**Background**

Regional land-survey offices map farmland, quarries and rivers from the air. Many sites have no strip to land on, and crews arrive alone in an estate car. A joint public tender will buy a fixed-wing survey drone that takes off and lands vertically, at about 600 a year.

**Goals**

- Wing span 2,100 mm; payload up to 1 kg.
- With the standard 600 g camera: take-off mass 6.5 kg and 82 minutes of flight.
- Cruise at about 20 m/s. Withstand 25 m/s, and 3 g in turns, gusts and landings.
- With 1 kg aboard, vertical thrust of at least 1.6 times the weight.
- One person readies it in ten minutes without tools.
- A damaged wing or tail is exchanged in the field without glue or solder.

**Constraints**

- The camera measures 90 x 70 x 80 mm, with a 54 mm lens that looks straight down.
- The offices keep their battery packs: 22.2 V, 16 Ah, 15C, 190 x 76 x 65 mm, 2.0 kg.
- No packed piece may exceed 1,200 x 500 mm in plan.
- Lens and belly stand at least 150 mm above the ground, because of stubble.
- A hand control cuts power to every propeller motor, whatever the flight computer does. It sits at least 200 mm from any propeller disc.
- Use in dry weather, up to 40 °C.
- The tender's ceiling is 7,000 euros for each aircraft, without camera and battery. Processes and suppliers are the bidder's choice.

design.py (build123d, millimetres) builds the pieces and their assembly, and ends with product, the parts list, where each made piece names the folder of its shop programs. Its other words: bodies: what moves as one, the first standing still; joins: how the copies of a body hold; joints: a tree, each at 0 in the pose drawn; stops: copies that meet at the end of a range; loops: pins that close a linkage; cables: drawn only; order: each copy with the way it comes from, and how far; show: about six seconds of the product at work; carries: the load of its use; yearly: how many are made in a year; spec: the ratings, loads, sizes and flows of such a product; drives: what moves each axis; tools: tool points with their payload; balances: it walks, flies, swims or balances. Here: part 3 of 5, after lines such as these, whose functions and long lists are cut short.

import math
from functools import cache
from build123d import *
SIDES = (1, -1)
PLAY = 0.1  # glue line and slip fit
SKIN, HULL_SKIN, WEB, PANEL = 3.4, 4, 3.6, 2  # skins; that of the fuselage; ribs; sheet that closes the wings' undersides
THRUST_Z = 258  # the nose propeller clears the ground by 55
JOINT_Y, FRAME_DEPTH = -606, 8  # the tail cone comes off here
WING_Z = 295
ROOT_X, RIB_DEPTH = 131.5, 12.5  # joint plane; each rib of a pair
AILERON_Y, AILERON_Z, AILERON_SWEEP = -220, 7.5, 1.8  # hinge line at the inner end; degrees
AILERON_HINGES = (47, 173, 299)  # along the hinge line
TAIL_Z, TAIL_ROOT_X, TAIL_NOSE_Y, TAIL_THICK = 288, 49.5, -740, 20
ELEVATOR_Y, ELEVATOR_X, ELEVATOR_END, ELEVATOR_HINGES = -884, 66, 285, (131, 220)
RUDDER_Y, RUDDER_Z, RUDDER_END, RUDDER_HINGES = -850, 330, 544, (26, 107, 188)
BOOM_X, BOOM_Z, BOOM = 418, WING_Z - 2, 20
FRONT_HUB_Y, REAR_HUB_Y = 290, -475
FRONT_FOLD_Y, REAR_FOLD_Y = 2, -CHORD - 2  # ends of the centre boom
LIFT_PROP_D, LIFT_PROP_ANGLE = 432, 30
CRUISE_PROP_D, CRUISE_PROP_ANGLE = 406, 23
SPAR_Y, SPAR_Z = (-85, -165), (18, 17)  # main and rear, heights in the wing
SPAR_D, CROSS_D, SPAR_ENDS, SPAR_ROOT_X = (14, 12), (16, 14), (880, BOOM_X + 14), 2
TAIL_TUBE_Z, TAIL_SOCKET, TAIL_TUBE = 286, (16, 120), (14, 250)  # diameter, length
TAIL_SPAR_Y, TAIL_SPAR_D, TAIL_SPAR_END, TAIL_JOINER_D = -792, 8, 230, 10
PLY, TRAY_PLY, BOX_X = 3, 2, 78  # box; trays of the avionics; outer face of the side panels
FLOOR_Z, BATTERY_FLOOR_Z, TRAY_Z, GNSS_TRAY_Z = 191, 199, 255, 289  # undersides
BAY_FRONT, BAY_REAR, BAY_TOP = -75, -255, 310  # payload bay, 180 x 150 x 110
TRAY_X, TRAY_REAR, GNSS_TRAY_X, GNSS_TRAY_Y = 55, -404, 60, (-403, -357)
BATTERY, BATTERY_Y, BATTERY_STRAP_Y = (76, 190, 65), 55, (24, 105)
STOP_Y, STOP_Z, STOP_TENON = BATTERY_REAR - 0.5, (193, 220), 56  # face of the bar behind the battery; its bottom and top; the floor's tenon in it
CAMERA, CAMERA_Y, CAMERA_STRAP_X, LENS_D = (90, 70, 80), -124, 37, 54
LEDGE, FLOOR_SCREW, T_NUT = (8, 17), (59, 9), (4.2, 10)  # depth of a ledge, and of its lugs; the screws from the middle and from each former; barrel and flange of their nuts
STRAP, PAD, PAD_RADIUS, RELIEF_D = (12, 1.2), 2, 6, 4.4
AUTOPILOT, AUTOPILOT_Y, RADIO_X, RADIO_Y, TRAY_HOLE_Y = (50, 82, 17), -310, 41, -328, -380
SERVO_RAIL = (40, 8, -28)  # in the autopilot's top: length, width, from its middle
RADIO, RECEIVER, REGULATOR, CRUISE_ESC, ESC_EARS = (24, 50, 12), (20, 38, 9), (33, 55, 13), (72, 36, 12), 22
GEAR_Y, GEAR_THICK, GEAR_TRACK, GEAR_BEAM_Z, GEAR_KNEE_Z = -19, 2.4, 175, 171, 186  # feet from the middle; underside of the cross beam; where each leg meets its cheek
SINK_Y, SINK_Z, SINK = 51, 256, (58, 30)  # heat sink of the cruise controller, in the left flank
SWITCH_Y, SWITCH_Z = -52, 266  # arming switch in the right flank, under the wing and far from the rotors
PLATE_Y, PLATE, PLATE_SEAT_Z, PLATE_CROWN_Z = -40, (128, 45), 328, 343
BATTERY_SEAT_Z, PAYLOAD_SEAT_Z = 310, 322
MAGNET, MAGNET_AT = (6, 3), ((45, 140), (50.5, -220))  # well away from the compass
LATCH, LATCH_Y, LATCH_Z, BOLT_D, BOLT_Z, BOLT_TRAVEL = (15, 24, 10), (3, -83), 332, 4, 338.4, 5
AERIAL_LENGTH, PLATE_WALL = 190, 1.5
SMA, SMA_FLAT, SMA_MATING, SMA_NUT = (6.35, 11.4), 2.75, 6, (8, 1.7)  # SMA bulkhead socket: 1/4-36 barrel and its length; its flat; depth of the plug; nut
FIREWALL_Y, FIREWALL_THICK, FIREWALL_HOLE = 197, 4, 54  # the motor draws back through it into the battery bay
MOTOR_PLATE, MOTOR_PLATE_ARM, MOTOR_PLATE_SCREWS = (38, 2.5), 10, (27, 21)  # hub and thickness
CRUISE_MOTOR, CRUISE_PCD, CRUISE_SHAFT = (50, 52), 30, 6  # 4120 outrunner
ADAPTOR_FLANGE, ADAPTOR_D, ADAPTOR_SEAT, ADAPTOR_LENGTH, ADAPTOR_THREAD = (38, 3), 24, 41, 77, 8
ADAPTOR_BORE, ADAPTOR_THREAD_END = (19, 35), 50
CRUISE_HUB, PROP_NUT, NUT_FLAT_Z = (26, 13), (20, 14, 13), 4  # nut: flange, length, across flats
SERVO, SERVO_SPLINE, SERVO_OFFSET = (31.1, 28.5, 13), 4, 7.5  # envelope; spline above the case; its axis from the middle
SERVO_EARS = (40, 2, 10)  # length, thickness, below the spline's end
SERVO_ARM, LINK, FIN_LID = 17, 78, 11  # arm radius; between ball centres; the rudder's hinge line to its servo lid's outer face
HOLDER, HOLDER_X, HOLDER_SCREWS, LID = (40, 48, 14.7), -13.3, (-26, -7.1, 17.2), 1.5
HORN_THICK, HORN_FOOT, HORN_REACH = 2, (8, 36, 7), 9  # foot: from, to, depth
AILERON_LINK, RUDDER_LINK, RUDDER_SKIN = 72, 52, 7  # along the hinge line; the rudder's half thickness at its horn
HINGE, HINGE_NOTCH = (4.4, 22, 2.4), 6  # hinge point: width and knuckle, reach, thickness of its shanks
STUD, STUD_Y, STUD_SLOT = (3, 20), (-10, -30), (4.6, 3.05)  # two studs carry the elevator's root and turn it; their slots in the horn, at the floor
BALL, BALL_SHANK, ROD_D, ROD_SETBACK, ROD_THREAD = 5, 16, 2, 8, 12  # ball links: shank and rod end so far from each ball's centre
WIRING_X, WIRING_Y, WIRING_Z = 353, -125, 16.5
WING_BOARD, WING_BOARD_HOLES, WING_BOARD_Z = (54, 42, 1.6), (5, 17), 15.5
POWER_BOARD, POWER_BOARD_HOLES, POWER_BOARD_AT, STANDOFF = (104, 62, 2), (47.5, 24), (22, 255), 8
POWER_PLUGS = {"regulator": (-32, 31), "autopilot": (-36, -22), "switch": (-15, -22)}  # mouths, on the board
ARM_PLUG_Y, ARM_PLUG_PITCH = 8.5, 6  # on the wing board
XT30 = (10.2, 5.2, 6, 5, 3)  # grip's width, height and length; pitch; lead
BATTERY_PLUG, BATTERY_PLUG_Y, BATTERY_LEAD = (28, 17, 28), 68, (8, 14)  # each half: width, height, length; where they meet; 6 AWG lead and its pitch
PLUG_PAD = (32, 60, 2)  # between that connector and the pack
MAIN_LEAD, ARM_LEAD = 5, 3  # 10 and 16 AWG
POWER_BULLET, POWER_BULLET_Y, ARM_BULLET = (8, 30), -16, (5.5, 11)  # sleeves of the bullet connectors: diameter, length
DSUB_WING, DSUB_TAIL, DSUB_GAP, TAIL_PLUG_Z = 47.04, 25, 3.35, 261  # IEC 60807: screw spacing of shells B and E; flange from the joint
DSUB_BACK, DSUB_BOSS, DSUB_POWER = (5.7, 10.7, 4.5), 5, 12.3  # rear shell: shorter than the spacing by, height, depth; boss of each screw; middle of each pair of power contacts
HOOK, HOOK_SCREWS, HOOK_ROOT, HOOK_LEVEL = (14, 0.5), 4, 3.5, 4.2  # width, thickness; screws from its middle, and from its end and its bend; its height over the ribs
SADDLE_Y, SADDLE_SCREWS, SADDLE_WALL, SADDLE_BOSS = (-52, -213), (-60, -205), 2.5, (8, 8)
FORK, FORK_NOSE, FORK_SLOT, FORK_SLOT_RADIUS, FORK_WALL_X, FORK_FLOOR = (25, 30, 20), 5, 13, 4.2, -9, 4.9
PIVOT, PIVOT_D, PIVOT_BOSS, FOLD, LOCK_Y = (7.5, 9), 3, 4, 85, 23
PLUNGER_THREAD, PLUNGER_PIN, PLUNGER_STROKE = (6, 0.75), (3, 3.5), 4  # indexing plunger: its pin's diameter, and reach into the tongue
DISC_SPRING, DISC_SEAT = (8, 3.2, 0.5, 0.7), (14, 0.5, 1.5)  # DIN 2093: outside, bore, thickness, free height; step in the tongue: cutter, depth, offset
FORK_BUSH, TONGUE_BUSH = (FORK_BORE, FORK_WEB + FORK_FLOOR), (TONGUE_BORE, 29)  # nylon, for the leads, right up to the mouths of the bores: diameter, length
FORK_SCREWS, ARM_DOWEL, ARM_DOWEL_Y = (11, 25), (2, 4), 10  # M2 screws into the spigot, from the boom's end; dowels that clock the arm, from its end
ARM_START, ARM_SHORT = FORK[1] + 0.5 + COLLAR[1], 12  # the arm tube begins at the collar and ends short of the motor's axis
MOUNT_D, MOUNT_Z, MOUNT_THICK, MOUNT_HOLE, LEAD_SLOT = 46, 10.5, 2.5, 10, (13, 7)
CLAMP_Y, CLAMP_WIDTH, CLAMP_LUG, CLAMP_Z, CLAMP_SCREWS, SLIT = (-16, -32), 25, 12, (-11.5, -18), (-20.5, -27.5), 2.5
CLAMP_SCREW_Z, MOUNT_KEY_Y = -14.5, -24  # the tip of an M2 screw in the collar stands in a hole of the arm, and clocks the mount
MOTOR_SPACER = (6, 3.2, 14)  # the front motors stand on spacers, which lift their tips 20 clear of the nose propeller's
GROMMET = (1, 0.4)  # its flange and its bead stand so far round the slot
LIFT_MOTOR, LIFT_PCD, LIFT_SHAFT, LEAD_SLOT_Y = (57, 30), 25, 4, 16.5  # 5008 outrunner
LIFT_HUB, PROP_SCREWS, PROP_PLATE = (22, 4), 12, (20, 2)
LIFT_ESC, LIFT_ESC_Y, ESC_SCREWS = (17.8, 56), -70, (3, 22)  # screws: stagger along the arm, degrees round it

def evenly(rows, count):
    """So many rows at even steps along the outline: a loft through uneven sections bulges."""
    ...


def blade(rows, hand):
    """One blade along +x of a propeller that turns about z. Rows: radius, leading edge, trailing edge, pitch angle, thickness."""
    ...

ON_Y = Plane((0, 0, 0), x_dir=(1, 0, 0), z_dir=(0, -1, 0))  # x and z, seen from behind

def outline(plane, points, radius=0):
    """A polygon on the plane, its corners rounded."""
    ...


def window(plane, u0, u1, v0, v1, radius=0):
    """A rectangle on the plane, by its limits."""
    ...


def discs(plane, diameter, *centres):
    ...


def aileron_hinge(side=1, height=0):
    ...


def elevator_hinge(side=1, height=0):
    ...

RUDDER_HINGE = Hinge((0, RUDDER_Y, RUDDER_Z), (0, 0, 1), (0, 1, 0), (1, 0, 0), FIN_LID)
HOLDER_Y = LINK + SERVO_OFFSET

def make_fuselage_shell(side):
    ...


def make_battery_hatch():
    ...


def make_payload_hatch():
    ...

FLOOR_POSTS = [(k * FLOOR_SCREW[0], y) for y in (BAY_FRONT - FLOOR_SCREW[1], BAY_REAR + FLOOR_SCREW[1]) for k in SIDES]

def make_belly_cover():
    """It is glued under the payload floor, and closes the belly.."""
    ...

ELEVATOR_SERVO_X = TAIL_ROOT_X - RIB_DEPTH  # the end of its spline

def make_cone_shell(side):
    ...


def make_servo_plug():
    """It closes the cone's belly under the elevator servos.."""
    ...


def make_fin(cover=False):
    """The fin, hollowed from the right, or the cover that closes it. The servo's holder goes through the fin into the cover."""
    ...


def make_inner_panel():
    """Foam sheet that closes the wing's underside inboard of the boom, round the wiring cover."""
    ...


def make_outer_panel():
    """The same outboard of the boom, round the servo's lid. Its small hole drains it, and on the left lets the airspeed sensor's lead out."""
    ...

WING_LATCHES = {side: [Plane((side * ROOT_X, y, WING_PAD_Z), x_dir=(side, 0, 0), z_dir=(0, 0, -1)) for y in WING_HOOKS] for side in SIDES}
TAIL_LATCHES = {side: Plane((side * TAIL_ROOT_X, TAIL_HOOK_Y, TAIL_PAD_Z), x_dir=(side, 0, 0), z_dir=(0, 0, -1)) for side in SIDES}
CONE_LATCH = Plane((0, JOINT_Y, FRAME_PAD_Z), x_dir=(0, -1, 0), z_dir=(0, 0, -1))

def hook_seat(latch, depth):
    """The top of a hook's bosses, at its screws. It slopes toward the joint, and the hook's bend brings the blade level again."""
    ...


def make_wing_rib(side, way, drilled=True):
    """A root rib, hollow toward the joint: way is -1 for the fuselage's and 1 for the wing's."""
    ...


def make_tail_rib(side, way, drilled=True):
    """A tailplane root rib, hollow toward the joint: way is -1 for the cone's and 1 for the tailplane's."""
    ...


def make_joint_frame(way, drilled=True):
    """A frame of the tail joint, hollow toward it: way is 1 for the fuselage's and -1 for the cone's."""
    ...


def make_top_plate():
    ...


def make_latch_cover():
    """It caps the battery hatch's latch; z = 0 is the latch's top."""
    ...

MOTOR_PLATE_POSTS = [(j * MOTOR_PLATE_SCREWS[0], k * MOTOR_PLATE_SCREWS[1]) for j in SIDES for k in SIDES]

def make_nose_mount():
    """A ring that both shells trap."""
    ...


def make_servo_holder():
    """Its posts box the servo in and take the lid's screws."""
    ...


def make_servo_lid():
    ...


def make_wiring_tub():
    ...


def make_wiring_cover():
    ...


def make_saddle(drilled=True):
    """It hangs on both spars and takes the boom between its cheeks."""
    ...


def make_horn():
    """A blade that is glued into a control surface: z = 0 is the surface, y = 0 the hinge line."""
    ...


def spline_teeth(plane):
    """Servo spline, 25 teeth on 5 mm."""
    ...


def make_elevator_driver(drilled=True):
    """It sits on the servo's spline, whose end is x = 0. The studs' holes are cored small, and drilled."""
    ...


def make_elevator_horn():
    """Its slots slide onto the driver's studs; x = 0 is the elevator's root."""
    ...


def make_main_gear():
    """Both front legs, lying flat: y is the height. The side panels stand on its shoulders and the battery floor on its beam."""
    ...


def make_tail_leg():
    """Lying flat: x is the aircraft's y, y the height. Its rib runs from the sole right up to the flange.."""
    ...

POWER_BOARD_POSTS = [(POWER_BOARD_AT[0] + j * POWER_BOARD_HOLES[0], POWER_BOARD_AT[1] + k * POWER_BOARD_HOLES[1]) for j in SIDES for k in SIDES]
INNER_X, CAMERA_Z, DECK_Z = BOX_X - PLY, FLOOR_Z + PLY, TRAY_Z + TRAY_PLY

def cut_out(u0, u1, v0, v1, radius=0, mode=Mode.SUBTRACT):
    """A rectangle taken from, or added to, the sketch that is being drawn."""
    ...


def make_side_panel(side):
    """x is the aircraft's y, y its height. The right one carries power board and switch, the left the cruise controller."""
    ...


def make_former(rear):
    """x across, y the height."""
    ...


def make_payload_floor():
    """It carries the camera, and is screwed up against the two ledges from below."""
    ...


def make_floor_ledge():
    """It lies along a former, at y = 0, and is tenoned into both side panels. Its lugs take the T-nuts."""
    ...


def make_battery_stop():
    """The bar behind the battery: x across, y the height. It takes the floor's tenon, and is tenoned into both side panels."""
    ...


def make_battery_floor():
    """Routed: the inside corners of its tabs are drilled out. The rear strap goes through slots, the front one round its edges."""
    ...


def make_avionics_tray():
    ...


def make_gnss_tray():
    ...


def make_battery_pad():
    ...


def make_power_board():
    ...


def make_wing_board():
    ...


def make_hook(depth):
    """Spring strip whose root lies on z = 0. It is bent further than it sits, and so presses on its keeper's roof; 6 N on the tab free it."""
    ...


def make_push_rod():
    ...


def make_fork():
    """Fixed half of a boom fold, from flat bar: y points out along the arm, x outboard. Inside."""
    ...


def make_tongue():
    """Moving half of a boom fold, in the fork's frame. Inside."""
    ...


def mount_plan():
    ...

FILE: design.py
def make_motor_mount():
    """The motor's plate on a slit collar."""
    (front, rear), (step, bottom) = CLAMP_Y, CLAMP_Z
    with BuildPart() as mount:
        extrude(Pos(0, 0, MOUNT_Z) * mount_plan(), MOUNT_THICK)
        extrude(window(Plane.XY.offset(step), -CLAMP_WIDTH / 2, CLAMP_WIDTH / 2, rear, front), MOUNT_Z - step)
        extrude(window(Plane.XY.offset(bottom), -CLAMP_LUG / 2, CLAMP_LUG / 2, rear, front), step - bottom)
        extrude(discs(ON_Y, BOOM + 0.04, (0, 0)), -rear, mode=Mode.SUBTRACT)
        extrude(window(Plane.XY, -SLIT / 2, SLIT / 2, rear, front), bottom, mode=Mode.SUBTRACT)
        screws = [(y, CLAMP_SCREW_Z) for y in CLAMP_SCREWS]
        extrude(discs(Plane.YZ, 3.4, *screws), CLAMP_LUG, mode=Mode.SUBTRACT)
        extrude(discs(Plane.YZ, 3, *screws), -CLAMP_LUG, mode=Mode.SUBTRACT)  # M3
        extrude(discs(Plane.YZ, 2, (MOUNT_KEY_Y, 0)), CLAMP_WIDTH, mode=Mode.SUBTRACT)  # M2
        with BuildSketch(Plane.XY.offset(MOUNT_Z)):
            Circle(MOUNT_HOLE / 2)
            with PolarLocations(LIFT_PCD / 2, 4, 45):
                Circle(1.7)
            with Locations((0, LEAD_SLOT_Y)):
                SlotOverall(*LEAD_SLOT)
        extrude(amount=MOUNT_THICK, mode=Mode.SUBTRACT)
    return mount.part


def make_prop_plate():
    with BuildPart() as plate:
        with BuildSketch():
            Circle(PROP_PLATE[0] / 2)
            Circle(LIFT_SHAFT / 2 + PLAY, mode=Mode.SUBTRACT)
            with PolarLocations(PROP_SCREWS / 2, 2):
                Circle(1.6, mode=Mode.SUBTRACT)
        extrude(amount=PROP_PLATE[1])
    return plate.part


def make_motor_plate():
    """The cross that carries the cruise motor.."""
    with BuildPart() as plate:
        with BuildSketch():
            Circle(MOTOR_PLATE[0] / 2)
            for post in MOTOR_PLATE_POSTS[:2]:
                SlotCenterPoint((0, 0), post, MOTOR_PLATE_ARM)
            Circle(6, mode=Mode.SUBTRACT)
            with PolarLocations(CRUISE_PCD / 2, 4, 45):
                Circle(1.7, mode=Mode.SUBTRACT)
            with Locations(*MOTOR_PLATE_POSTS):
                Circle(1.7, mode=Mode.SUBTRACT)
        extrude(amount=MOTOR_PLATE[1])
    return plate.part


def make_adaptor():
    """It bolts to the cruise motor's bell, centred on its boss, and carries the propeller on an M8 shank."""
    (flange, thick), (bore, deep) = ADAPTOR_FLANGE, ADAPTOR_BORE
    shank = ADAPTOR_THREAD / 2
    with BuildPart() as adaptor:
        with BuildSketch(Plane.XZ):
            Polygon((0, deep), (bore / 2, deep), (bore / 2, 0), (flange / 2, 0), (flange / 2, thick), (ADAPTOR_D / 2, thick), (ADAPTOR_D / 2, ADAPTOR_SEAT - 0.5),
                    (ADAPTOR_D / 2 - 0.5, ADAPTOR_SEAT), (shank, ADAPTOR_SEAT), (shank, ADAPTOR_LENGTH - 1), (shank - 1, ADAPTOR_LENGTH), (0, ADAPTOR_LENGTH), align=None)
        revolve(axis=Axis.Z)
        with PolarLocations(CRUISE_PCD / 2, 4, 45):
            Hole(1.7)
    return adaptor.part


NUT_PROFILE = [(PROP_NUT[0] / 2, 0), (PROP_NUT[0] / 2, 3), (8, 3), (8, 10), (6, PROP_NUT[1])]  # radius, z


def make_prop_nut():
    with BuildPart() as nut:
        with BuildSketch(Plane.XZ):
            Polygon((ADAPTOR_THREAD / 2, 0), *NUT_PROFILE, (ADAPTOR_THREAD / 2, PROP_NUT[1]), align=None)  # M8
        revolve(axis=Axis.Z)
        for k in SIDES:
            extrude(window(Plane.XY.offset(NUT_FLAT_Z), -10, 10, k * PROP_NUT[2] / 2, k * 12), PROP_NUT[1], mode=Mode.SUBTRACT)
    return nut.part


# ---------------------------------------------------------------- bought parts, drawn to their catalogue sizes

UP = (Align.CENTER, Align.CENTER, Align.MIN)
DOWN = (Align.CENTER, Align.CENTER, Align.MAX)


def turned(*points):
    """A solid of revolution about z from (radius, z) points."""
    with BuildPart() as part:
        with BuildSketch(Plane.XZ):
            Polygon(*points, align=None)
        revolve(axis=Axis.Z)
    return part.part


def make_screw(d, length, head, key=0, point=0):
    """head: (radius, z) points from the bearing face up. key: across the flats of its socket; without, a cross recess. point: length of a tapping screw's tip."""
    top = head[-1][1]
    tip = [(0.2, -length), (d / 2, point - length)] if point else [(0.38 * d, -length), (d / 2, 0.12 * d - length)]
    with BuildPart() as screw:
        add(turned((0, -length), *tip, (d / 2, 0), *head, (0, top)))
        with BuildSketch(Plane.XY.offset(top)):
            if key:
                RegularPolygon(key / 2, 6, major_radius=False)
            else:
                Rectangle(d, d / 5)
                Rectangle(d / 5, d)
        extrude(amount=-0.55 * top, mode=Mode.SUBTRACT)
    return screw.part


def make_cap_screw(d, length):
    """ISO 4762."""
    radius, key = {2: (1.9, 1.5), 3: (2.75, 2.5)}[d]
    return make_screw(d, length, [(radius, 0), (radius, 0.9 * d), (radius - 0.08 * d, d)], key)


def make_button_screw(length):
    """ISO 7380, M3."""
    return make_screw(3, length, [(2.85, 0), (2.85, 0.25), (2.6, 0.66), (1.2, 1.65)], 2)


def make_pan_screw(d, length):
    """ISO 7045."""
    return make_screw(d, length, {2: [(2, 0), (2, 0.7), (1.2, 1.6)], 3: [(2.8, 0), (2.8, 1.05), (1.6, 2.4)]}[d])


def make_tapping_screw(length):
    return make_screw(2.2, length, [(2.1, 0), (2.1, 1.05), (1.4, 1.83)], point=1.76)


PLUNGER_WALL = FORK[0] / 2 + FORK_WALL_X


def make_plunger_body():
    """Miniature indexing plunger; z = 0 is the face that it is screwed against. The spring inside is left undrawn."""
    guide, radius = PLUNGER_PIN[0] / 2 + 0.01, PLUNGER_THREAD[0] / 2
    with BuildPart() as body:
        add(turned((guide, PLAY - PLUNGER_WALL), (radius, PLAY - PLUNGER_WALL), (radius, 0), (3.5, 0), (3.5, 8), (1.3, 8), (1.3, 7), (2.2, 7), (2.2, -1), (guide, -1)))
        with BuildSketch():
            RegularPolygon(5, 6, major_radius=False)
            Circle(3, mode=Mode.SUBTRACT)
        extrude(amount=2.5)
    return body.part


def make_plunger_pin():
    """With its knurled knob. A collar keeps it captive in the body."""
    radius, tip, collar_end = PLUNGER_PIN[0] / 2 - 0.01, -PLUNGER_WALL - PLUNGER_PIN[1], 7 - PLUNGER_STROKE
    with BuildPart() as pin:
        add(turned((0, tip), (radius - 0.3, tip), (radius, tip + 0.3), (radius, -1), (2.1, -1), (2.1, collar_end), (1.25, collar_end), (1.25, 8.2),
                   (3.7, 8.2), (3.7, 4.5), (4.5, 4.5), (6, 7), (6, 9.5), (0, 9.5)))
        with BuildSketch(Plane.XY.offset(6)):
            with PolarLocations(6.2, 18):
                Circle(0.55)
        extrude(amount=4, mode=Mode.SUBTRACT)
    return pin.part


def make_disc_spring():
    """DIN 2093, at its free height: the fork's cheek presses it 0.12 flatter, with about 290 N."""
    outside, bore, thick, high = DISC_SPRING
    return turned((outside / 2, 0), (outside / 2, thick), (bore / 2, high), (bore / 2, high - thick))


def make_t_nut():
    """M3; z = 0 is its flange's face. Its prongs are left undrawn."""
    return turned((1.5, 0.8), (T_NUT[1] / 2, 0.8), (T_NUT[1] / 2, 0), (T_NUT[0] / 2, 0), (T_NUT[0] / 2, 0.2 - PLY), (1.5, 0.2 - PLY))


def make_sleeve(d, bore, length):
    """A spacer, or the sleeve of a bullet connector, along z."""
    return turned((bore / 2, 0), (d / 2, 0), (d / 2, length), (bore / 2, length))


def make_lock_nut():
    """ISO 10511, M2."""
    with BuildPart() as nut:
        with BuildSketch():
            RegularPolygon(2, 6, major_radius=False)
        extrude(amount=1.6)
        Cylinder(1.85, 2.2, align=UP)
        Hole(1)
    return nut.part


def make_nut(d):
    """ISO 4032."""
    flats, height = {2: (4, 1.6), 3: (5.5, 2.4)}[d]
    with BuildPart() as nut:
        with BuildSketch():
            RegularPolygon(flats / 2, 6, major_radius=False)
            Circle(d / 2, mode=Mode.SUBTRACT)
        extrude(amount=height)
    return nut.part


def make_pin(d, length):
    """ISO 2338."""
    end = d / 10
    return turned((0, 0), (d / 2 - end, 0), (d / 2, end), (d / 2, length - end), (d / 2 - end, length), (0, length))


def make_grooved_pin():
    """ISO 8745: three grooves raise ridges along its lower half."""
    d, length = STUD
    with BuildPart() as pin:
        add(make_pin(d, length))
        add(turned((0, 0.3), (d / 2, 0.3), (d / 2 + 0.04, 1), (d / 2 + 0.04, length / 2 - 1), (d / 2, length / 2), (0, length / 2)))
        with BuildSketch():
            with PolarLocations(d / 2, 3):
                Rectangle(0.4, 0.4, rotation=45)
        extrude(amount=length / 2, mode=Mode.SUBTRACT)
    return pin.part

def make_insert(length):
    """Knurled brass, M3."""
    return turned((1.5, 0), (2, 0), (2, -length), (1.5, -length))


def make_magnet():
    return turned((0, 0), (MAGNET[0] / 2, 0), (MAGNET[0] / 2, MAGNET[1]), (0, MAGNET[1]))


def make_standoff():
    with BuildPart() as standoff:
        with BuildSketch():
            RegularPolygon(2.75, 6, major_radius=False)
        extrude(amount=STANDOFF)
        Cylinder(1.5, 6, align=DOWN)
        extrude(discs(Plane.XY.offset(STANDOFF), 3, (0, 0)), -6, mode=Mode.SUBTRACT)
    return standoff.part


def make_switch():
    """Panel push button on an M7 x 0.75 bush; z = 0 is the panel's face."""
    with BuildPart() as switch:
        add(turned((0, -14), (4.75, -14), (4.75, -PLY), (3.5, -PLY), (3.5, 4), (2, 4), (2, 8), (0, 8)))
        with BuildSketch(Plane.XY.offset(-14)):
            with GridLocations(4, 0, 2, 1):
                Rectangle(2, 0.6)
        extrude(amount=-5.1)
    return switch.part


def make_panel_nut(d, flats, height):
    with BuildPart() as nut:
        with BuildSketch():
            RegularPolygon(flats / 2, 6, major_radius=False)
            Circle(d / 2, mode=Mode.SUBTRACT)
        extrude(amount=height)
    return nut.part


def make_tube(d, length):
    """Carbon tube with a 1 mm wall, along z. Tubes that nest are ground 0.05 under."""
    return turned((d / 2 - 1, 0), (d / 2 - 0.025, 0), (d / 2 - 0.025, length), (d / 2 - 1, length))


def make_bush(d, length):
    """Nylon tube with a 0.5 mm wall, along z."""
    return make_sleeve(d - 0.05, d - 1, length)


def make_centre_boom():
    """Square carbon tube, drilled for the saddle and the rear fork, and slotted for the leads."""
    with BuildPart() as boom:
        with BuildSketch(ON_Y.offset(-FRONT_FOLD_Y)):
            RectangleRounded(BOOM, BOOM, 1.5)
            RectangleRounded(BOOM - 2, BOOM - 2, 0.5, mode=Mode.SUBTRACT)
        extrude(amount=FRONT_FOLD_Y - REAR_FOLD_Y)
        extrude(discs(Plane.XY, 3.2, *((0, y) for y in SADDLE_SCREWS)), BOOM, mode=Mode.SUBTRACT)
        extrude(discs(Plane.XY, 6.5, *((0, y) for y in SADDLE_SCREWS)), -BOOM, mode=Mode.SUBTRACT)  # the screws' heads pass the bottom wall
        extrude(discs(Plane.XY, 2.2, *((0, REAR_FOLD_Y + y) for y in FORK_SCREWS)), BOOM, mode=Mode.SUBTRACT)
        extrude(window(Plane.XY, -7, 7, WIRING_Y - 25, WIRING_Y + 25, 5), BOOM, mode=Mode.SUBTRACT)
    return boom.part


ESC_SCREW_PLANES = [Plane((0, LIFT_ESC_Y + k * ESC_SCREWS[0], 0), x_dir=(0, 1, 0),
                          z_dir=(k * math.sin(math.radians(ESC_SCREWS[1])), 0, math.cos(math.radians(ESC_SCREWS[1])))) for k in SIDES]


def make_arm(length):
    """Round carbon tube in the motor mount's frame, drilled in one jig for the controller's screws, the tongue's dowels and the mount's key."""
    with BuildPart() as arm:
        with BuildSketch(ON_Y.offset(ARM_SHORT)):
            Circle(BOOM / 2)
            Circle(BOOM / 2 - 1, mode=Mode.SUBTRACT)
        extrude(amount=length)
        for plane in ESC_SCREW_PLANES:
            extrude(discs(plane, 3.2, (0, 0)), BOOM, mode=Mode.SUBTRACT)
        extrude(discs(Plane.YZ, ARM_DOWEL[0] + 0.05, (ARM_DOWEL_Y - ARM_SHORT - length, 0)), BOOM, both=True, mode=Mode.SUBTRACT)
        extrude(discs(Plane.YZ, 2.05, (MOUNT_KEY_Y, 0)), BOOM, mode=Mode.SUBTRACT)
    return arm.part


def make_lift_controller():
    """Its half-round aluminium case lies against the inside of the arm."""
    d, length = LIFT_ESC
    with BuildPart() as controller:
        extrude(discs(ON_Y.offset(-LIFT_ESC_Y), d, (0, 0)), length / 2, both=True)
        split(bisect_by=Plane.XY.offset(-4))
        for plane in ESC_SCREW_PLANES:
            extrude(discs(plane.offset(4.5), 3, (0, 0)), 6, mode=Mode.SUBTRACT)
    return controller.part


def make_stator(base, stack, teeth, bearing, pcd):
    """An outrunner's fixed half: base (diameter, height), wound stack (diameter, from, to), and the tube for two bearings (bore, outside, width)."""
    (base_d, base_h), (stack_d, low, high), (bore, outside, width) = base, stack, bearing
    tip, root, top = stack_d / 2, outside / 2 + 4, high + 4
    pitch = math.tau * (root + tip) / 2 / teeth
    with BuildPart() as stator:
        add(turned((outside / 2 + 0.5, 0), (base_d / 2, 0), (base_d / 2, base_h), (outside / 2 + 2.5, base_h), (outside / 2 + 2.5, top), (outside / 2, top),
                   (outside / 2, top - width), (bore / 2 + 1.2, top - width), (bore / 2 + 1.2, 2 + width), (outside / 2, 2 + width), (outside / 2, 2), (outside / 2 + 0.5, 2)))
        with BuildSketch(Plane.XY.offset(low)):
            Circle(0.58 * tip)
            with PolarLocations(0.75 * tip, teeth):
                Rectangle(0.44 * tip, 0.4 * pitch)
            with PolarLocations(tip - 0.9, teeth):
                Rectangle(1.4, 0.75 * math.tau * tip / teeth)
            Circle(outside / 2 + 2, mode=Mode.SUBTRACT)
        extrude(amount=high - low)
        with BuildSketch(Plane.XY.offset(low - 2)):
            with PolarLocations(0.76 * tip, teeth):
                Rectangle(0.28 * tip, 0.72 * pitch)
        extrude(amount=high - low + 4)
        with BuildSketch():
            with PolarLocations(pcd / 2, 4, 45):
                Circle(1.5)
        extrude(amount=base_h, mode=Mode.SUBTRACT)
    return stator.part


def bell(outside, stack, magnets, shaft, roof, top):
    """An outrunner's turning half: steel ring with its magnets, roof from z = roof to top, and the shaft with its clip."""
    stack_d, low, high = stack
    inner = stack_d / 2 + 2.2
    with BuildPart() as rotor:
        add(turned((0, 0.4), (shaft / 2, 0.4), (shaft / 2, 1.2), (shaft / 2 + 1.2, 1.2), (shaft / 2 + 1.2, 1.95), (shaft / 2 - 0.02, 1.95), (shaft / 2 - 0.02, high + 4.05),
                   (shaft / 2 + 0.8, high + 4.05), (shaft / 2 + 0.8, roof), (inner, roof), (inner, low - 3), (outside / 2, low - 3), (outside / 2, top - 2), (outside / 2 - 2, top), (0, top)))
        with BuildSketch(Plane.XY.offset(low)):
            with PolarLocations(inner - 0.7, magnets):
                Rectangle(2, 0.78 * math.tau * inner / magnets)
        extrude(amount=high - low)
    return rotor.part


LIFT_STACK, LIFT_BEARING = (50, 9, 17), (LIFT_SHAFT, 9, 4)  # 684ZZ
CRUISE_STACK, CRUISE_BEARING = (41, 16, 36), (CRUISE_SHAFT, 15, 5)  # 696ZZ


def make_lift_stator():
    return make_stator((44, 4), LIFT_STACK, 24, LIFT_BEARING, LIFT_PCD)


def make_lift_rotor():
    d, height = LIFT_MOTOR
    with BuildPart() as rotor:
        add(bell(d, LIFT_STACK, 28, LIFT_SHAFT, height - 7, height - 4))
        extrude(discs(Plane.XY.offset(height - 4), LIFT_HUB[0], (0, 0)), 4)
        extrude(discs(Plane.XY.offset(height), LIFT_SHAFT - 0.04, (0, 0)), LIFT_HUB[1] + PROP_PLATE[1])
        extrude(discs(Plane.XY.offset(height), 3, (PROP_SCREWS / 2, 0), (-PROP_SCREWS / 2, 0)), -6, mode=Mode.SUBTRACT)
    return rotor.part


def make_cruise_stator():
    return make_stator((CRUISE_MOTOR[0], 8), CRUISE_STACK, 12, CRUISE_BEARING, CRUISE_PCD)


def make_cruise_rotor():
    d, height = CRUISE_MOTOR
    with BuildPart() as rotor:
        add(bell(d, CRUISE_STACK, 14, CRUISE_SHAFT, height - 7, height))
        extrude(discs(Plane.XY.offset(height), ADAPTOR_BORE[0] - 0.04, (0, 0)), 3)
        with BuildSketch(Plane.XY.offset(height)):
            with PolarLocations(CRUISE_PCD / 2, 4, 45):
                Circle(1.5)
        extrude(amount=-6, mode=Mode.SUBTRACT)
        with BuildSketch(Plane.XY.offset(height)):
            with PolarLocations(19.5, 4):
                SlotOverall(12, 4, rotation=90)
        extrude(amount=-8, mode=Mode.SUBTRACT)  # vents
    return rotor.part


def make_bearing(bore, outside, width):
    """A shielded ball bearing, as one ring."""
    a, b = bore / 2, outside / 2
    return turned((a, 0), (a + 0.8, 0), (a + 0.8, 0.2), (b - 0.7, 0.2), (b - 0.7, 0), (b, 0), (b, width), (b - 0.7, width), (b - 0.7, width - 0.2), (a + 0.8, width - 0.2), (a + 0.8, width), (a, width))


LIFT_BLADE = [(9.5, 4.5, -4.5, 0, 3.4), (20, 8, -8, 4, 3.4), (30, 10, -12, 11, 3.2), (38, 12, -24, 14, 3), (46, 13, -32, 14, 3), (58, 14, -31, 14, 2.8), (80, 14, -26, 13, 2.6),
              (110, 13, -20, 11, 2.2), (145, 11, -14, 9, 1.8), (180, 8, -9, 7, 1.4), (205, 6, -6, 6, 1.2), (LIFT_PROP_D / 2, 3, -3, 6, 0.8)]
CRUISE_BLADE = [(10, 4, -4, 45, 7), (22, 6, -6, 50, 8), (40, 8, -9, 48, 6), (62, 11, -14, 38, 5), (90, 13, -17, 28, 4), (125, 12, -16, 21, 3),
                (160, 8, -12, 17, 2.2), (188, 4, -8, 15, 1.6), (CRUISE_PROP_D / 2, 0, -4, 13, 1)]


def make_propeller(rows, hand, hub, bore, screws=0):
    """Two blades on a hub that stands on z = 0; hand is 1 if it turns anticlockwise, seen from where it pulls to."""
    one = Pos(0, 0, hub[1] / 2 - 0.3) * blade(evenly(rows, 18), hand)
    with BuildPart() as propeller:
        Cylinder(hub[0] / 2, hub[1], align=UP)
        add([one, Rot(0, 0, 180) * one])
        for face, way in ((0, -1), (hub[1], 1)):
            extrude(discs(Plane.XY.offset(face), hub[0] + 1, (0, 0)), way * 5, mode=Mode.SUBTRACT)
        Hole(bore / 2)
        if screws:
            with PolarLocations(screws / 2, 2):
                Hole(1.6)
    return propeller.part


def make_servo_case():
    """x is the output's axis, 0 at the spline's end; the case lies toward +y."""
    high, length, thick = SERVO
    with BuildPart() as case:
        extrude(window(Plane.YZ.offset(-high), SERVO_OFFSET - length / 2, SERVO_OFFSET + length / 2, -thick / 2, thick / 2, 1), high - SERVO_SPLINE)
        with BuildSketch(Plane.YZ.offset(-SERVO_EARS[2])):
            with Locations((SERVO_OFFSET, 0)):
                RectangleRounded(SERVO_EARS[0], thick - 1, 1.5)
                with GridLocations(SERVO_EARS[0] - 5.5, 0, 2, 1):
                    Circle(1.1, mode=Mode.SUBTRACT)
        extrude(amount=-SERVO_EARS[1])
        extrude(discs(Plane.YZ, 5.06, (0, 0)), -11, mode=Mode.SUBTRACT)
    return case.part


def make_servo_output(arm):
    """The output shaft: with its arm, which points to -z, or with the bare spline."""
    with BuildPart() as output:
        extrude(discs(Plane.YZ.offset(-11), 5, (0, 0)), 7.6)
        if arm:
            extrude(discs(Plane.YZ, 8, (0, 0)), -3.6)
            with BuildSketch(Plane.YZ):
                with Locations((0, -SERVO_ARM / 2)):
                    SlotCenterToCenter(SERVO_ARM, 5.6, rotation=90)
                with Locations((0, -SERVO_ARM)):
                    Circle(1.03, mode=Mode.SUBTRACT)
            extrude(amount=-HORN_THICK)
        else:
            extrude(spline_teeth(Plane.YZ), -3.4)
            extrude(discs(Plane.YZ, 2, (0, 0)), -6, mode=Mode.SUBTRACT)
    return output.part


def make_ball():
    with BuildPart() as ball:
        Sphere(BALL / 2)
        Cylinder(1.6, BALL)
        Hole(1.03)
    return ball.part


def make_ball_socket():
    """Its eye is about z, its shank points to +x."""
    with BuildPart() as socket:
        Cylinder(3.6, 2.8)
        extrude(discs(Plane.YZ.offset(2), 2.7, (0, 0)), 3)
        extrude(discs(Plane.YZ.offset(4.8), 4.2, (0, 0)), BALL_SHANK - 4.8)
        Sphere(BALL / 2 + 0.03, mode=Mode.SUBTRACT)
        extrude(discs(Plane.YZ.offset(ROD_SETBACK - 1), ROD_D, (0, 0)), 10, mode=Mode.SUBTRACT)
    return socket.part


def make_hinge_leaf(fixed):
    """Half of a hinge point about x: the forked half, with the pin, reaches to +y, the other to -y."""
    width, reach, thick = HINGE
    way = 1 if fixed else -1
    with BuildPart() as leaf:
        with BuildSketch(Plane.YZ):
            Circle(width / 2 - 0.3)
            cut_out(0, way * 3, -0.8, 0.8, mode=Mode.ADD)
        extrude(amount=width / 2 if fixed else 0.9, both=True)
        if fixed:
            Box(1.9, 2 * 2.4, 5, mode=Mode.SUBTRACT)
        extrude(window(Plane.YZ, way * 2.4, way * reach, -thick / 2, thick / 2), width / 2, both=True)
        extrude(discs(Plane.YZ, 1.2 if fixed else 1.26, (0, 0)), 1, both=True, mode=Mode.ADD if fixed else Mode.SUBTRACT)
    return leaf.part


def make_latch_body():
    """Its bolt comes out toward -y; the spring inside is left undrawn."""
    width, length, height = LATCH
    with BuildPart() as body:
        extrude(window(Plane.XY, -width / 2, width / 2, -length / 2, length / 2, 1), height)
        extrude(discs(ON_Y.offset(length / 2), BOLT_D + PLAY, (0, BOLT_Z - LATCH_Z)), 1.5 - length, mode=Mode.SUBTRACT)
        with BuildSketch(Plane.XY.offset(height)):
            with Locations((0, BOLT_TRAVEL / 2 - 1)):
                SlotCenterToCenter(BOLT_TRAVEL, 3.06, rotation=90)
        extrude(amount=BOLT_Z - LATCH_Z - height, mode=Mode.SUBTRACT)
    return body.part


def make_latch_bolt():
    reach = LATCH_Y[0] - PLATE_Y - PLATE[1] / 2 + 4
    with BuildPart() as bolt:
        extrude(discs(ON_Y.offset(reach), BOLT_D, (0, BOLT_Z - LATCH_Z)), -reach - 4)
        chamfer(bolt.faces().sort_by(Axis.Y)[0].edges(), 1)
        extrude(discs(Plane.XY.offset(BOLT_Z - LATCH_Z), 3, (0, -1)), 9)
    return bolt.part


def make_dsub(spacing, male):
    """A D-sub connector by its screw spacing; z = 0 is the joint, which it faces."""
    half, (short, high, deep) = spacing / 2 - 4.3, DSUB_BACK

    def shell(grow):
        return outline(Plane.XY.offset(-DSUB_GAP), [(-half - grow, 3.95 + grow), (half + grow, 3.95 + grow), (half - 1.4 + grow, -3.95 - grow), (1.4 - half - grow, -3.95 - grow)], 2 + grow)
    with BuildPart() as connector:
        extrude(window(Plane.XY.offset(-DSUB_GAP), -spacing / 2 - 2.9, spacing / 2 + 2.9, -6.25, 6.25, 1), -1)
        extrude(window(Plane.XY.offset(-DSUB_GAP - 1), (short - spacing) / 2, (spacing - short) / 2, -high / 2, high / 2, 2), -deep)
        extrude(window(Plane.XY.offset(-DSUB_GAP - 1), 5 - spacing / 2, spacing / 2 - 5, -3, 3, 1.5), DSUB_GAP + 1 - 12)  # solder cups
        extrude(shell(0.5 if male else 0), 5.9)
        if male:
            extrude(shell(PLAY), 5.9, mode=Mode.SUBTRACT)
        extrude(discs(Plane.XY, 3, (spacing / 2, 0), (-spacing / 2, 0)), -5, mode=Mode.SUBTRACT)
    return connector.part


def make_xt_plug():
    """An XT30 plug that stands out of its socket toward +y; z = 0 is the board's face. Only its grip is drawn"""
    width, height, length, pitch, lead_d = XT30
    with BuildPart() as plug:
        extrude(window(ON_Y, -width / 2, width / 2, -0.4, height + 0.4, 1.2), -length)
        extrude(discs(ON_Y, lead_d + PLAY, *((k * pitch / 2, height / 2) for k in SIDES)), -length, mode=Mode.SUBTRACT)
    return plug.part


def make_arm_plug():
    """A housing for two bullets, along z; its square end keys it. They pass the fold's bushes singly, then click into it, and unclip to change an arm. They are left undrawn"""
    d, length = ARM_BULLET
    with BuildPart() as plug:
        with BuildSketch():
            SlotCenterToCenter(ARM_PLUG_PITCH, d)
            cut_out(0, (ARM_PLUG_PITCH + d) / 2, -d / 2, d / 2, 0.5, mode=Mode.ADD)
            with GridLocations(ARM_PLUG_PITCH, 0, 2, 1):
                Circle((ARM_LEAD + PLAY) / 2, mode=Mode.SUBTRACT)
        extrude(amount=length)
    return plug.part


def make_battery_plug(male):
    """A half of the battery's connector, which lies on z = 0 and meets its mate at y = 0. The socket, whose contacts are shrouded, is on the pack's leads.
    Its keyed nose and contacts are left undrawn"""
    (width, height, length), (lead_d, pitch), way = BATTERY_PLUG, BATTERY_LEAD, -1 if male else 1
    with BuildPart() as plug:
        extrude(window(ON_Y, -width / 2, width / 2, 0, height, 4), -way * length)
        extrude(discs(ON_Y.offset(-way * length), lead_d + PLAY, *((k * pitch / 2, height / 2) for k in SIDES)), way * length / 2, mode=Mode.SUBTRACT)
    return plug.part


def make_plug_pad():
    with BuildPart() as pad:
        Box(*PLUG_PAD, align=DOWN)
    return pad.part


def make_grommet():
    """It lines a front mount's slot, where the leads rise to the motor; z = 0 is the plate's underside."""
    (length, width), (flange, bead), hole = LEAD_SLOT, GROMMET, 3.4
    with BuildPart() as grommet:
        for z, grow, high in ((-1, bead, 1), (0, 0, MOUNT_THICK), (MOUNT_THICK, flange, 1)):
            with BuildSketch(Plane.XY.offset(z)):
                SlotOverall(length + 2 * grow, width + 2 * grow)
                SlotOverall(length - width + hole, hole, mode=Mode.SUBTRACT)
            extrude(amount=high)
    return grommet.part


def make_case(width, length, height, radius=3):
    """A cased unit that stands on z = 0."""
    with BuildPart() as case:
        extrude(window(Plane.XY, -width / 2, width / 2, -length / 2, length / 2, radius), height)
        chamfer(case.faces().sort_by(Axis.Z)[-1].edges(), 1)
    return case.part


AUTOPILOT_SOCKETS = [(k * 14, AUTOPILOT[1] / 2 - 12 - row * 12) for row in range(4) for k in SIDES]


def make_autopilot():
    """Keyed sockets in its top, and behind them the servo rail."""
    width, length, height = AUTOPILOT
    with BuildPart() as autopilot:
        add(make_case(width, length, height, 5))
        with BuildSketch(Plane.XY.offset(height)):
            with Locations(*AUTOPILOT_SOCKETS):
                Rectangle(11, 4.5)
            with Locations((0, SERVO_RAIL[2])):
                Rectangle(*SERVO_RAIL[:2])
        extrude(amount=-1, mode=Mode.SUBTRACT)
    return autopilot.part


def make_gnss():
    return turned((0, 0), (22, 0), (22, 9), (18, 13), (0, 13))


def make_cruise_controller():
    """z = 0 is the face that lies on the side panel; the heat sink stands out through it."""
    length, width, height = CRUISE_ESC
    with BuildPart() as controller:
        extrude(window(Plane.XY, -length / 2, length / 2, -width / 2, width / 2, 2), -height)
        extrude(window(Plane.XY, -5, 5, -ESC_EARS - 3.5, ESC_EARS + 3.5, 3), -6)
        extrude(discs(Plane.XY, 3, (0, ESC_EARS), (0, -ESC_EARS)), -6, mode=Mode.SUBTRACT)
        Box(*SINK, 7, align=UP)
        with GridLocations(0, (SINK[1] - 1.5) / 7, 1, 8):
            Box(SINK[0], 1.5, 15, align=UP)
    return controller.part


def make_camera():
    """It looks down; z = 0 is the face round its lens."""
    with BuildPart() as camera:
        add(make_case(*CAMERA, 4))
        Cylinder(LENS_D / 2, 10, align=DOWN)
        extrude(discs(Plane.XY.offset(-10), LENS_D - 14, (0, 0)), 3, mode=Mode.SUBTRACT)
    return camera.part


def make_strap(width, height):
    """A hook-and-loop strap, closed round so much; it stands on z = 0, across x."""
    band, thick = STRAP
    with BuildPart() as strap:
        extrude(window(ON_Y, -width / 2 - thick, width / 2 + thick, -thick, height + thick, thick), band / 2, both=True)
        extrude(window(ON_Y, -width / 2, width / 2, 0, height), band, both=True, mode=Mode.SUBTRACT)
    return strap.part


def make_aerial():
    return turned((0, SMA_MATING), (SMA[0] / 2, SMA_MATING), (SMA[0] / 2, 0), (5, 0), (5, 26), (4.2, 34), (3.2, AERIAL_LENGTH - 3), (2, AERIAL_LENGTH), (0, AERIAL_LENGTH))


def make_sma_socket():
    """z = 0 is its flange's face. The flat on its barrel keeps it from turning."""
    d, length = SMA
    with BuildPart() as socket:
        add(turned((0, -12), (2, -12), (2, -2.5), (4.5, -2.5), (4.5, 0), (d / 2, 0), (d / 2, length), (0, length)))
        extrude(window(Plane.XY, SMA_FLAT, d, -d, d), length, mode=Mode.SUBTRACT)
    return socket.part


def make_airspeed_sensor():
    """Case, mast and pitot tube; z = 0 is the face that is stuck on, and the tube points to +y."""
    with BuildPart() as sensor:
        add(make_case(18, 34, 10))
        extrude(window(Plane.XY, -2, 2, -2, 12, 1.9), 30)
        extrude(discs(ON_Y, 5, (0, 29)), -95)
        chamfer(sensor.faces().sort_by(Axis.Y)[-1].edges(), 1.2)
    return sensor.part


# ---------------------------------------------------------------- where things sit

def at(origin, z_dir=(0, 0, 1), x_dir=None):
    return Plane(origin, x_dir=x_dir, z_dir=z_dir).location


WING, TAIL, HERE = Pos(0, 0, WING_Z), Pos(0, 0, TAIL_Z), Pos(0, 0, 0)
NAMED_SIDES = {"right": 1, "left": -1}
ARMS = {"front right": (1, 1), "front left": (-1, 1), "rear right": (1, -1), "rear left": (-1, -1)}  # side, end
HUB_Y, FOLD_Y = {1: FRONT_HUB_Y, -1: REAR_HUB_Y}, {1: FRONT_FOLD_Y, -1: REAR_FOLD_Y}
ARM_LENGTH = {end: abs(HUB_Y[end] - FOLD_Y[end]) - ARM_START - ARM_SHORT for end in SIDES}
FOLDS = [at((side * BOOM_X, FOLD_Y[end], BOOM_Z), (0, 0, side * end), (side, 0, 0)) for side, end in ARMS.values()]
MOUNTS = [at((side * BOOM_X, HUB_Y[end], BOOM_Z), x_dir=(end, 0, 0)) for side, end in ARMS.values()]
MOTOR_RISE = {1: MOTOR_SPACER[2], -1: 0}
MOTORS = [mount * Pos(0, 0, MOUNT_Z + MOUNT_THICK + MOTOR_RISE[end]) for mount, (_, end) in zip(MOUNTS, ARMS.values())]
ROTORS = [motor * Rot(0, 0, 90 + side * end * LIFT_PROP_ANGLE) for motor, (side, end) in zip(MOTORS, ARMS.values())]
PROPS = [rotor * Pos(0, 0, LIFT_MOTOR[1]) for rotor in ROTORS]
FIREWALL = at((0, FIREWALL_Y, THRUST_Z), (0, 1, 0), (1, 0, 0))
MOTOR_PLATE_AT = FIREWALL * Pos(0, 0, -MOTOR_PLATE[1])
CRUISE_ROTOR = FIREWALL * Rot(0, 0, CRUISE_PROP_ANGLE - 90)
ADAPTOR = CRUISE_ROTOR * Pos(0, 0, CRUISE_MOTOR[1])
FLIP, TURNED_OVER = Rot(180, 0, 0), Rot(0, 180, 0)

AILERONS = [aileron_hinge(side, WING_Z) for side in SIDES]
ELEVATORS = [elevator_hinge(side, TAIL_Z) for side in SIDES]
SURFACES = {"right aileron": (AILERONS[0], AILERON_HINGES), "left aileron": (AILERONS[1], AILERON_HINGES), "rudder": (RUDDER_HINGE, RUDDER_HINGES),
            "right elevator": (ELEVATORS[0], ELEVATOR_HINGES), "left elevator": (ELEVATORS[1], ELEVATOR_HINGES)}
HINGE_POINTS = [(name, hinge.ahead(x).location) for name, (hinge, stations) in SURFACES.items() for x in stations]
LINKAGES = {"right aileron": (AILERONS[0], AILERON_LINK, AILERON_Z), "left aileron": (AILERONS[1], AILERON_LINK, AILERON_Z), "rudder": (RUDDER_HINGE, RUDDER_LINK, RUDDER_SKIN)}
BALLS = [(hinge.point(x + BALL / 2, LINK, hinge.servo_z - SERVO_ARM), hinge.point(x + BALL / 2, 0, -skin - HORN_REACH), hinge.axis) for hinge, x, skin in LINKAGES.values()]
EYES = [at(here, axis, there - here) for a, b, axis in BALLS for here, there in ((a, b), (b, a))]  # at the servo's arm, then at the horn
HOLDERS = [hinge.level(x + HOLDER_X, HOLDER_Y, hinge.holder_z).location for hinge, x, _ in LINKAGES.values()]
ELEVATOR_SERVOS = [hinge.ahead(ELEVATOR_SERVO_X).location for hinge in ELEVATORS]
TUBS = [at((side * WIRING_X, WIRING_Y, WING_Z + LID), x_dir=(side, 0, 0)) for side in SIDES]
WING_BOARDS = [tub * Pos(0, 0, WING_BOARD_Z) * FLIP for tub in TUBS]
POWER = at((INNER_X - STANDOFF, *POWER_BOARD_AT), (-1, 0, 0), (0, -1, 0))
REGULATOR_MOUTH = POWER * Pos(*POWER_PLUGS["regulator"], POWER_BOARD[2])
ARM_MOUTHS = [board * at((WING_BOARD[0] / 2, k * ARM_PLUG_Y, WING_BOARD[2] + 2), (1, 0, 0), (0, k, 0)) for board in WING_BOARDS for k in SIDES]
BATTERY_PLUG_AT = Pos(0, BATTERY_PLUG_Y, BATTERY_FLOOR_Z + PLY + PAD + BATTERY[2] + PLUG_PAD[2])
CRUISE_LEAD_X, CRUISE_LEAD_Z = CRUISE_ESC[2] / 2 - INNER_X, (SINK_Z - 5, SINK_Z + 5)
LEDGES = [at((0, BAY_FRONT, CAMERA_Z), x_dir=(-1, 0, 0)), Pos(0, BAY_REAR, CAMERA_Z)]
SWITCH = at((BOX_X, SWITCH_Y, SWITCH_Z), (1, 0, 0), (0, 1, 0))
CRUISE_CONTROLLER = at((-INNER_X, SINK_Y, SINK_Z), (-1, 0, 0), (0, -1, 0))
WING_SOCKETS = [at((side * ROOT_X, WIRING_Y, WING_Z + WIRING_Z), (side, 0, 0), (0, side, 0)) for side in SIDES]
TAIL_SOCKET_AT = at((0, JOINT_Y, TAIL_PLUG_Z), (0, -1, 0), (1, 0, 0))
ROOT_HOOKS = [*(WING * hook_seat(latch, RIB_DEPTH).location for side in SIDES for latch in WING_LATCHES[side]), *(TAIL * hook_seat(TAIL_LATCHES[side], RIB_DEPTH).location for side in SIDES)]
CONE_HOOK = hook_seat(CONE_LATCH, FRAME_DEPTH).location
LATCHES = [at((0, y, LATCH_Z), x_dir=(way, 0, 0)) for y, way in zip(LATCH_Y, SIDES)]
MAGNETS = [Pos(side * x, y, seat) for (x, y), seat in zip(MAGNET_AT, (BATTERY_SEAT_Z, PAYLOAD_SEAT_Z)) for side in SIDES]
BATTERY_Z = BATTERY_FLOOR_Z + PLY + PAD
GNSS_Y = sum(GNSS_TRAY_Y) / 2
SMA_Z, SMA_NUT_Z = PLATE_SEAT_Z + 12.4, PLATE_SEAT_Z + 15.3
AERIAL_Z = SMA_Z + SMA[1] - SMA_MATING  # the plug bottoms on the socket, clear of the nut
PANELS = [WING, WING * Pos(0, 0, PANEL) * TURNED_OVER]


def make_root_hook():
    return make_hook(RIB_DEPTH)


def make_cone_hook():
    return make_hook(FRAME_DEPTH)


def ring(radius, count, start=0):
    return [Pos(radius * math.cos(a), radius * math.sin(a), 0) for a in (math.radians(start + 360 * k / count) for k in range(count))]


if __name__ == "__main__":
    cap_3x6, cap_3x8, cap_3x12, cap_3x20, cap_2x4, cap_2x10 = (make_cap_screw(*size) for size in ((3, 6), (3, 8), (3, 12), (3, 20), (2, 4), (2, 10)))
    button_5, button_8, button_10 = (make_button_screw(length) for length in (5, 8, 10))
    tapping, short_insert, long_insert, nut = make_tapping_screw(6.5), make_insert(FIREWALL_THICK), make_insert(6), make_nut(3)
    magnet, standoff, lock_nut, ledge, t_nut = make_magnet(), make_standoff(), make_lock_nut(), make_floor_ledge(), make_t_nut()
    plunger_body, plunger_pin, disc_spring, dowel, spacer = make_plunger_body(), make_plunger_pin(), make_disc_spring(), make_pin(*ARM_DOWEL), make_sleeve(*MOTOR_SPACER)
    board_screw, spline_screw, fork_screw, pivot_pin, stud = make_pan_screw(3, 8), make_pan_screw(2, 6), make_pan_screw(2, 4), make_pin(PIVOT_D, FORK[2]), make_grooved_pin()
    fork, tongue, motor_mount, prop_plate, saddle = make_fork(), make_tongue(), make_motor_mount(), make_prop_plate(), make_saddle()
    centre_boom, front_arm, rear_arm, lift_controller = make_centre_boom(), make_arm(ARM_LENGTH[1]), make_arm(ARM_LENGTH[-1]), make_lift_controller()
    lift_stator, lift_rotor, lift_bearing, cruise_bearing = make_lift_stator(), make_lift_rotor(), make_bearing(*LIFT_BEARING), make_bearing(*CRUISE_BEARING)
    ccw_propeller, cw_propeller = (make_propeller(LIFT_BLADE, hand, LIFT_HUB, LIFT_SHAFT, PROP_SCREWS) for hand in SIDES)
    main_spar, rear_spar = (make_tube(d, end - SPAR_ROOT_X) for d, end in zip(SPAR_D, SPAR_ENDS))
    tail_spar = make_tube(TAIL_SPAR_D, TAIL_SPAR_END - SPAR_ROOT_X)
    inner_panel, outer_panel = make_inner_panel(), make_outer_panel()
    servo_case, servo_arm, servo_spline, holder, servo_lid = make_servo_case(), make_servo_output(True), make_servo_output(False), make_servo_holder(), make_servo_lid()
    horn, push_rod, ball, ball_socket, fixed_leaf, moving_leaf = make_horn(), make_push_rod(), make_ball(), make_ball_socket(), make_hinge_leaf(True), make_hinge_leaf(False)
    driver, elevator_horn, root_hook, cone_hook = make_elevator_driver(), make_elevator_horn(), make_root_hook(), make_cone_hook()
    tub, wiring_cover, wing_board, wing_socket, wing_plug = make_wiring_tub(), make_wiring_cover(), make_wing_board(), make_dsub(DSUB_WING, False), make_dsub(DSUB_WING, True)
    latch_body, latch_bolt, jam_nut = make_latch_body(), make_latch_bolt(), make_nut(2)
    fork_bush, tongue_bush, grommet = make_bush(*FORK_BUSH), make_bush(*TONGUE_BUSH), make_grommet()
    power_plug, arm_plug = make_sleeve(POWER_BULLET[0], MAIN_LEAD + PLAY, POWER_BULLET[1]), make_arm_plug()
    battery_strap, camera_strap = make_strap(BATTERY[0], BATTERY[2] + PAD + PLY), make_strap(CAMERA[1], CAMERA[2] + PLY)
    assembly = Compound(children=[
        HERE * make_fuselage_shell(1),  # Right fuselage shell-1
        HERE * make_fuselage_shell(-1),  # Left fuselage shell-1
        at((INNER_X, 0, 0), (1, 0, 0), (0, 1, 0)) * make_side_panel(1),  # Right side panel-1
        at((-BOX_X, 0, 0), (1, 0, 0), (0, 1, 0)) * make_side_panel(-1),  # Left side panel-1
        at((0, BAY_FRONT + PLY, 0), (0, -1, 0), (1, 0, 0)) * make_former(False),  # Front former-1
        at((0, BAY_REAR, 0), (0, -1, 0), (1, 0, 0)) * make_former(True),  # Rear former-1
        Pos(0, 0, FLOOR_Z) * make_payload_floor(),  # Payload floor-1
        HERE * make_belly_cover(),  # Belly cover-1
        *[place * ledge for place in LEDGES],  # Floor ledge
        *[Pos(x, y, CAMERA_Z + PLY) * t_nut for x, y in FLOOR_POSTS],  # Ledge nut
        *[Pos(x, y, FLOOR_Z) * FLIP * button_8 for x, y in FLOOR_POSTS],  # Floor screw
        at((0, STOP_Y, 0), (0, -1, 0), (1, 0, 0)) * make_battery_stop(),  # Battery stop-1
        Pos(0, 0, BATTERY_FLOOR_Z) * make_battery_floor(),  # Battery floor-1
        Pos(0, 0, TRAY_Z) * make_avionics_tray(),  # Avionics tray-1
        Pos(0, GNSS_Y, GNSS_TRAY_Z) * make_gnss_tray(),  # GNSS tray-1
        at((0, GEAR_Y + GEAR_THICK / 2, 0), (0, -1, 0), (1, 0, 0)) * make_main_gear(),  # Main gear-1

        at((-GEAR_THICK / 2, 0, 0), (1, 0, 0), (0, 1, 0)) * make_tail_leg(),  # Tail leg-1
        at((-ROOT_X + 1, SPAR_Y[0], WING_Z + SPAR_Z[0]), (1, 0, 0)) * make_tube(CROSS_D[0], 2 * ROOT_X - 2),  # Main cross tube-1
        at((-ROOT_X + 1, SPAR_Y[1], WING_Z + SPAR_Z[1]), (1, 0, 0)) * make_tube(CROSS_D[1], 2 * ROOT_X - 2),  # Rear cross tube-1
        at((0, JOINT_Y + 0.5, TAIL_TUBE_Z), (0, 1, 0)) * make_tube(*TAIL_SOCKET),  # Tail socket tube-1
        WING * make_wing_rib(1, -1),  # Right fuselage rib-1
        WING * make_wing_rib(-1, -1),  # Left fuselage rib-1
        HERE * make_joint_frame(1),  # Fuselage frame-1
        *[place * wing_socket for place in WING_SOCKETS],  # Wing socket
        TAIL_SOCKET_AT * make_dsub(DSUB_TAIL, False),  # Tail socket-1
        *[place * root_hook for place in ROOT_HOOKS],  # Root hook
        CONE_HOOK * cone_hook,  # Cone hook-1
        *[place * Pos(0, k * HOOK_SCREWS, HOOK[1]) * tapping for place in (*ROOT_HOOKS, CONE_HOOK) for k in SIDES],  # Hook screw
        Pos(0, PLATE_Y, PLATE_SEAT_Z) * make_top_plate(),  # Top plate-1
        Pos(0, PLATE_Y, SMA_Z) * make_sma_socket(),  # SMA socket-1
        Pos(0, PLATE_Y, SMA_NUT_Z) * make_panel_nut(SMA[0], *SMA_NUT),  # SMA nut-1
        Pos(0, PLATE_Y, AERIAL_Z) * make_aerial(),  # Aerial-1
        HERE * make_battery_hatch(),  # Battery hatch-1
        HERE * make_payload_hatch(),  # Payload hatch-1
        *[place * latch_body for place in LATCHES],  # Latch body
        *[place * latch_bolt for place in LATCHES],  # Latch bolt
        LATCHES[0] * Pos(0, 0, LATCH[2]) * make_latch_cover(),  # Latch cover-1
        *[place * magnet for place in MAGNETS],  # Hatch magnet
        *[place * Pos(0, 0, -MAGNET[1]) * magnet for place in MAGNETS],  # Seat magnet

        POWER * make_power_board(),  # Power board-1
        *[at((INNER_X - STANDOFF, y, z), (1, 0, 0)) * standoff for y, z in POWER_BOARD_POSTS],  # Standoff
        *[at((INNER_X - STANDOFF - POWER_BOARD[2], y, z), (-1, 0, 0)) * nut for y, z in POWER_BOARD_POSTS],  # Standoff nut
        *[at((BOX_X, y, z), (1, 0, 0)) * board_screw for y, z in POWER_BOARD_POSTS],  # Power board screw
        BATTERY_PLUG_AT * make_plug_pad(),  # Plug pad-1
        BATTERY_PLUG_AT * make_battery_plug(True),  # Battery plug-1
        BATTERY_PLUG_AT * make_battery_plug(False),  # Battery socket-1
        *[at((CRUISE_LEAD_X, POWER_BULLET_Y - POWER_BULLET[1] / 2, z), (0, 1, 0)) * power_plug for z in CRUISE_LEAD_Z],  # Power plug
        REGULATOR_MOUTH * make_xt_plug(),  # Small power plug-1
        *[place * arm_plug for place in ARM_MOUTHS],  # Arm plug
        SWITCH * make_switch(),  # Arming switch-1
        SWITCH * make_panel_nut(7, 10, 2.4),  # Switch nut-1
        CRUISE_CONTROLLER * make_cruise_controller(),  # Cruise controller-1
        *[CRUISE_CONTROLLER * Pos(0, k * ESC_EARS, PLY) * button_8 for k in SIDES],  # Cruise controller screw
        Pos(0, AUTOPILOT_Y, DECK_Z) * make_autopilot(),  # Autopilot-1
        Pos(-RADIO_X, RADIO_Y, DECK_Z) * make_case(*RADIO),  # Data radio-1
        Pos(RADIO_X, RADIO_Y, DECK_Z) * make_case(*RECEIVER),  # Receiver-1
        Pos(0, AUTOPILOT_Y, TRAY_Z) * FLIP * make_case(*REGULATOR),  # Servo regulator-1
        Pos(0, GNSS_Y, GNSS_TRAY_Z + TRAY_PLY) * make_gnss(),  # GNSS receiver-1
        Pos(0, BATTERY_Y, BATTERY_Z - PAD) * make_battery_pad(),  # Battery pad-1
        Pos(0, BATTERY_Y, BATTERY_Z) * make_case(*BATTERY, 4),  # Battery-1
        *[Pos(0, y, BATTERY_FLOOR_Z) * battery_strap for y in BATTERY_STRAP_Y],  # Battery strap
        Pos(0, CAMERA_Y, CAMERA_Z) * make_camera(),  # Camera-1
        *[Pos(side * CAMERA_STRAP_X, CAMERA_Y, FLOOR_Z) * Rot(0, 0, 90) * camera_strap for side in SIDES],  # Camera strap

        FIREWALL * make_nose_mount(),  # Nose mount-1
        *[FIREWALL * Pos(x, y) * FLIP * short_insert for x, y in MOTOR_PLATE_POSTS],  # Mount insert
        MOTOR_PLATE_AT * make_motor_plate(),  # Motor plate-1
        *[MOTOR_PLATE_AT * Pos(x, y) * FLIP * cap_3x6 for x, y in MOTOR_PLATE_POSTS],  # Motor plate screw
        FIREWALL * make_cruise_stator(),  # Cruise stator-1
        *[FIREWALL * Pos(0, 0, z) * cruise_bearing for z in (2, CRUISE_STACK[2] + 4 - CRUISE_BEARING[2])],  # Cruise bearing
        CRUISE_ROTOR * make_cruise_rotor(),  # Cruise rotor-1
        *[MOTOR_PLATE_AT * place * FLIP * cap_3x8 for place in ring(CRUISE_PCD / 2, 4, 45)],  # Cruise motor screw
        ADAPTOR * make_adaptor(),  # Propeller adaptor-1
        *[ADAPTOR * place * Pos(0, 0, ADAPTOR_FLANGE[1]) * cap_3x8 for place in ring(CRUISE_PCD / 2, 4, 45)],  # Adaptor screw
        ADAPTOR * Pos(0, 0, ADAPTOR_SEAT) * make_propeller(CRUISE_BLADE, 1, CRUISE_HUB, ADAPTOR_THREAD + PLAY),  # Cruise propeller-1
        ADAPTOR * Pos(0, 0, ADAPTOR_SEAT + CRUISE_HUB[1]) * make_prop_nut(),  # Propeller nut-1

        HERE * make_cone_shell(1),  # Right cone shell-1
        HERE * make_cone_shell(-1),  # Left cone shell-1
        HERE * make_joint_frame(-1),  # Cone frame-1
        TAIL_SOCKET_AT * TURNED_OVER * make_dsub(DSUB_TAIL, True),  # Tail plug-1
        *[TAIL_SOCKET_AT * turn * Pos(k * DSUB_TAIL / 2, 0, -DSUB_GAP) * tapping for turn in (HERE, TURNED_OVER) for k in SIDES],  # Tail connector screw
        at((0, JOINT_Y + TAIL_SOCKET[1] - 2, TAIL_TUBE_Z), (0, -1, 0)) * make_tube(*TAIL_TUBE),  # Tail tube-1
        at((1 - TAIL_ROOT_X, TAIL_SPAR_Y, TAIL_Z), (1, 0, 0)) * make_tube(TAIL_JOINER_D, 2 * TAIL_ROOT_X - 2),  # Tailplane joiner-1
        TAIL * make_tail_rib(1, -1),  # Right cone rib-1
        TAIL * make_tail_rib(-1, -1),  # Left cone rib-1
        HERE * make_servo_plug(),  # Servo plug-1
        HERE * make_fin(),  # Fin-1
        HERE * make_fin(cover=True),  # Fin cover-1
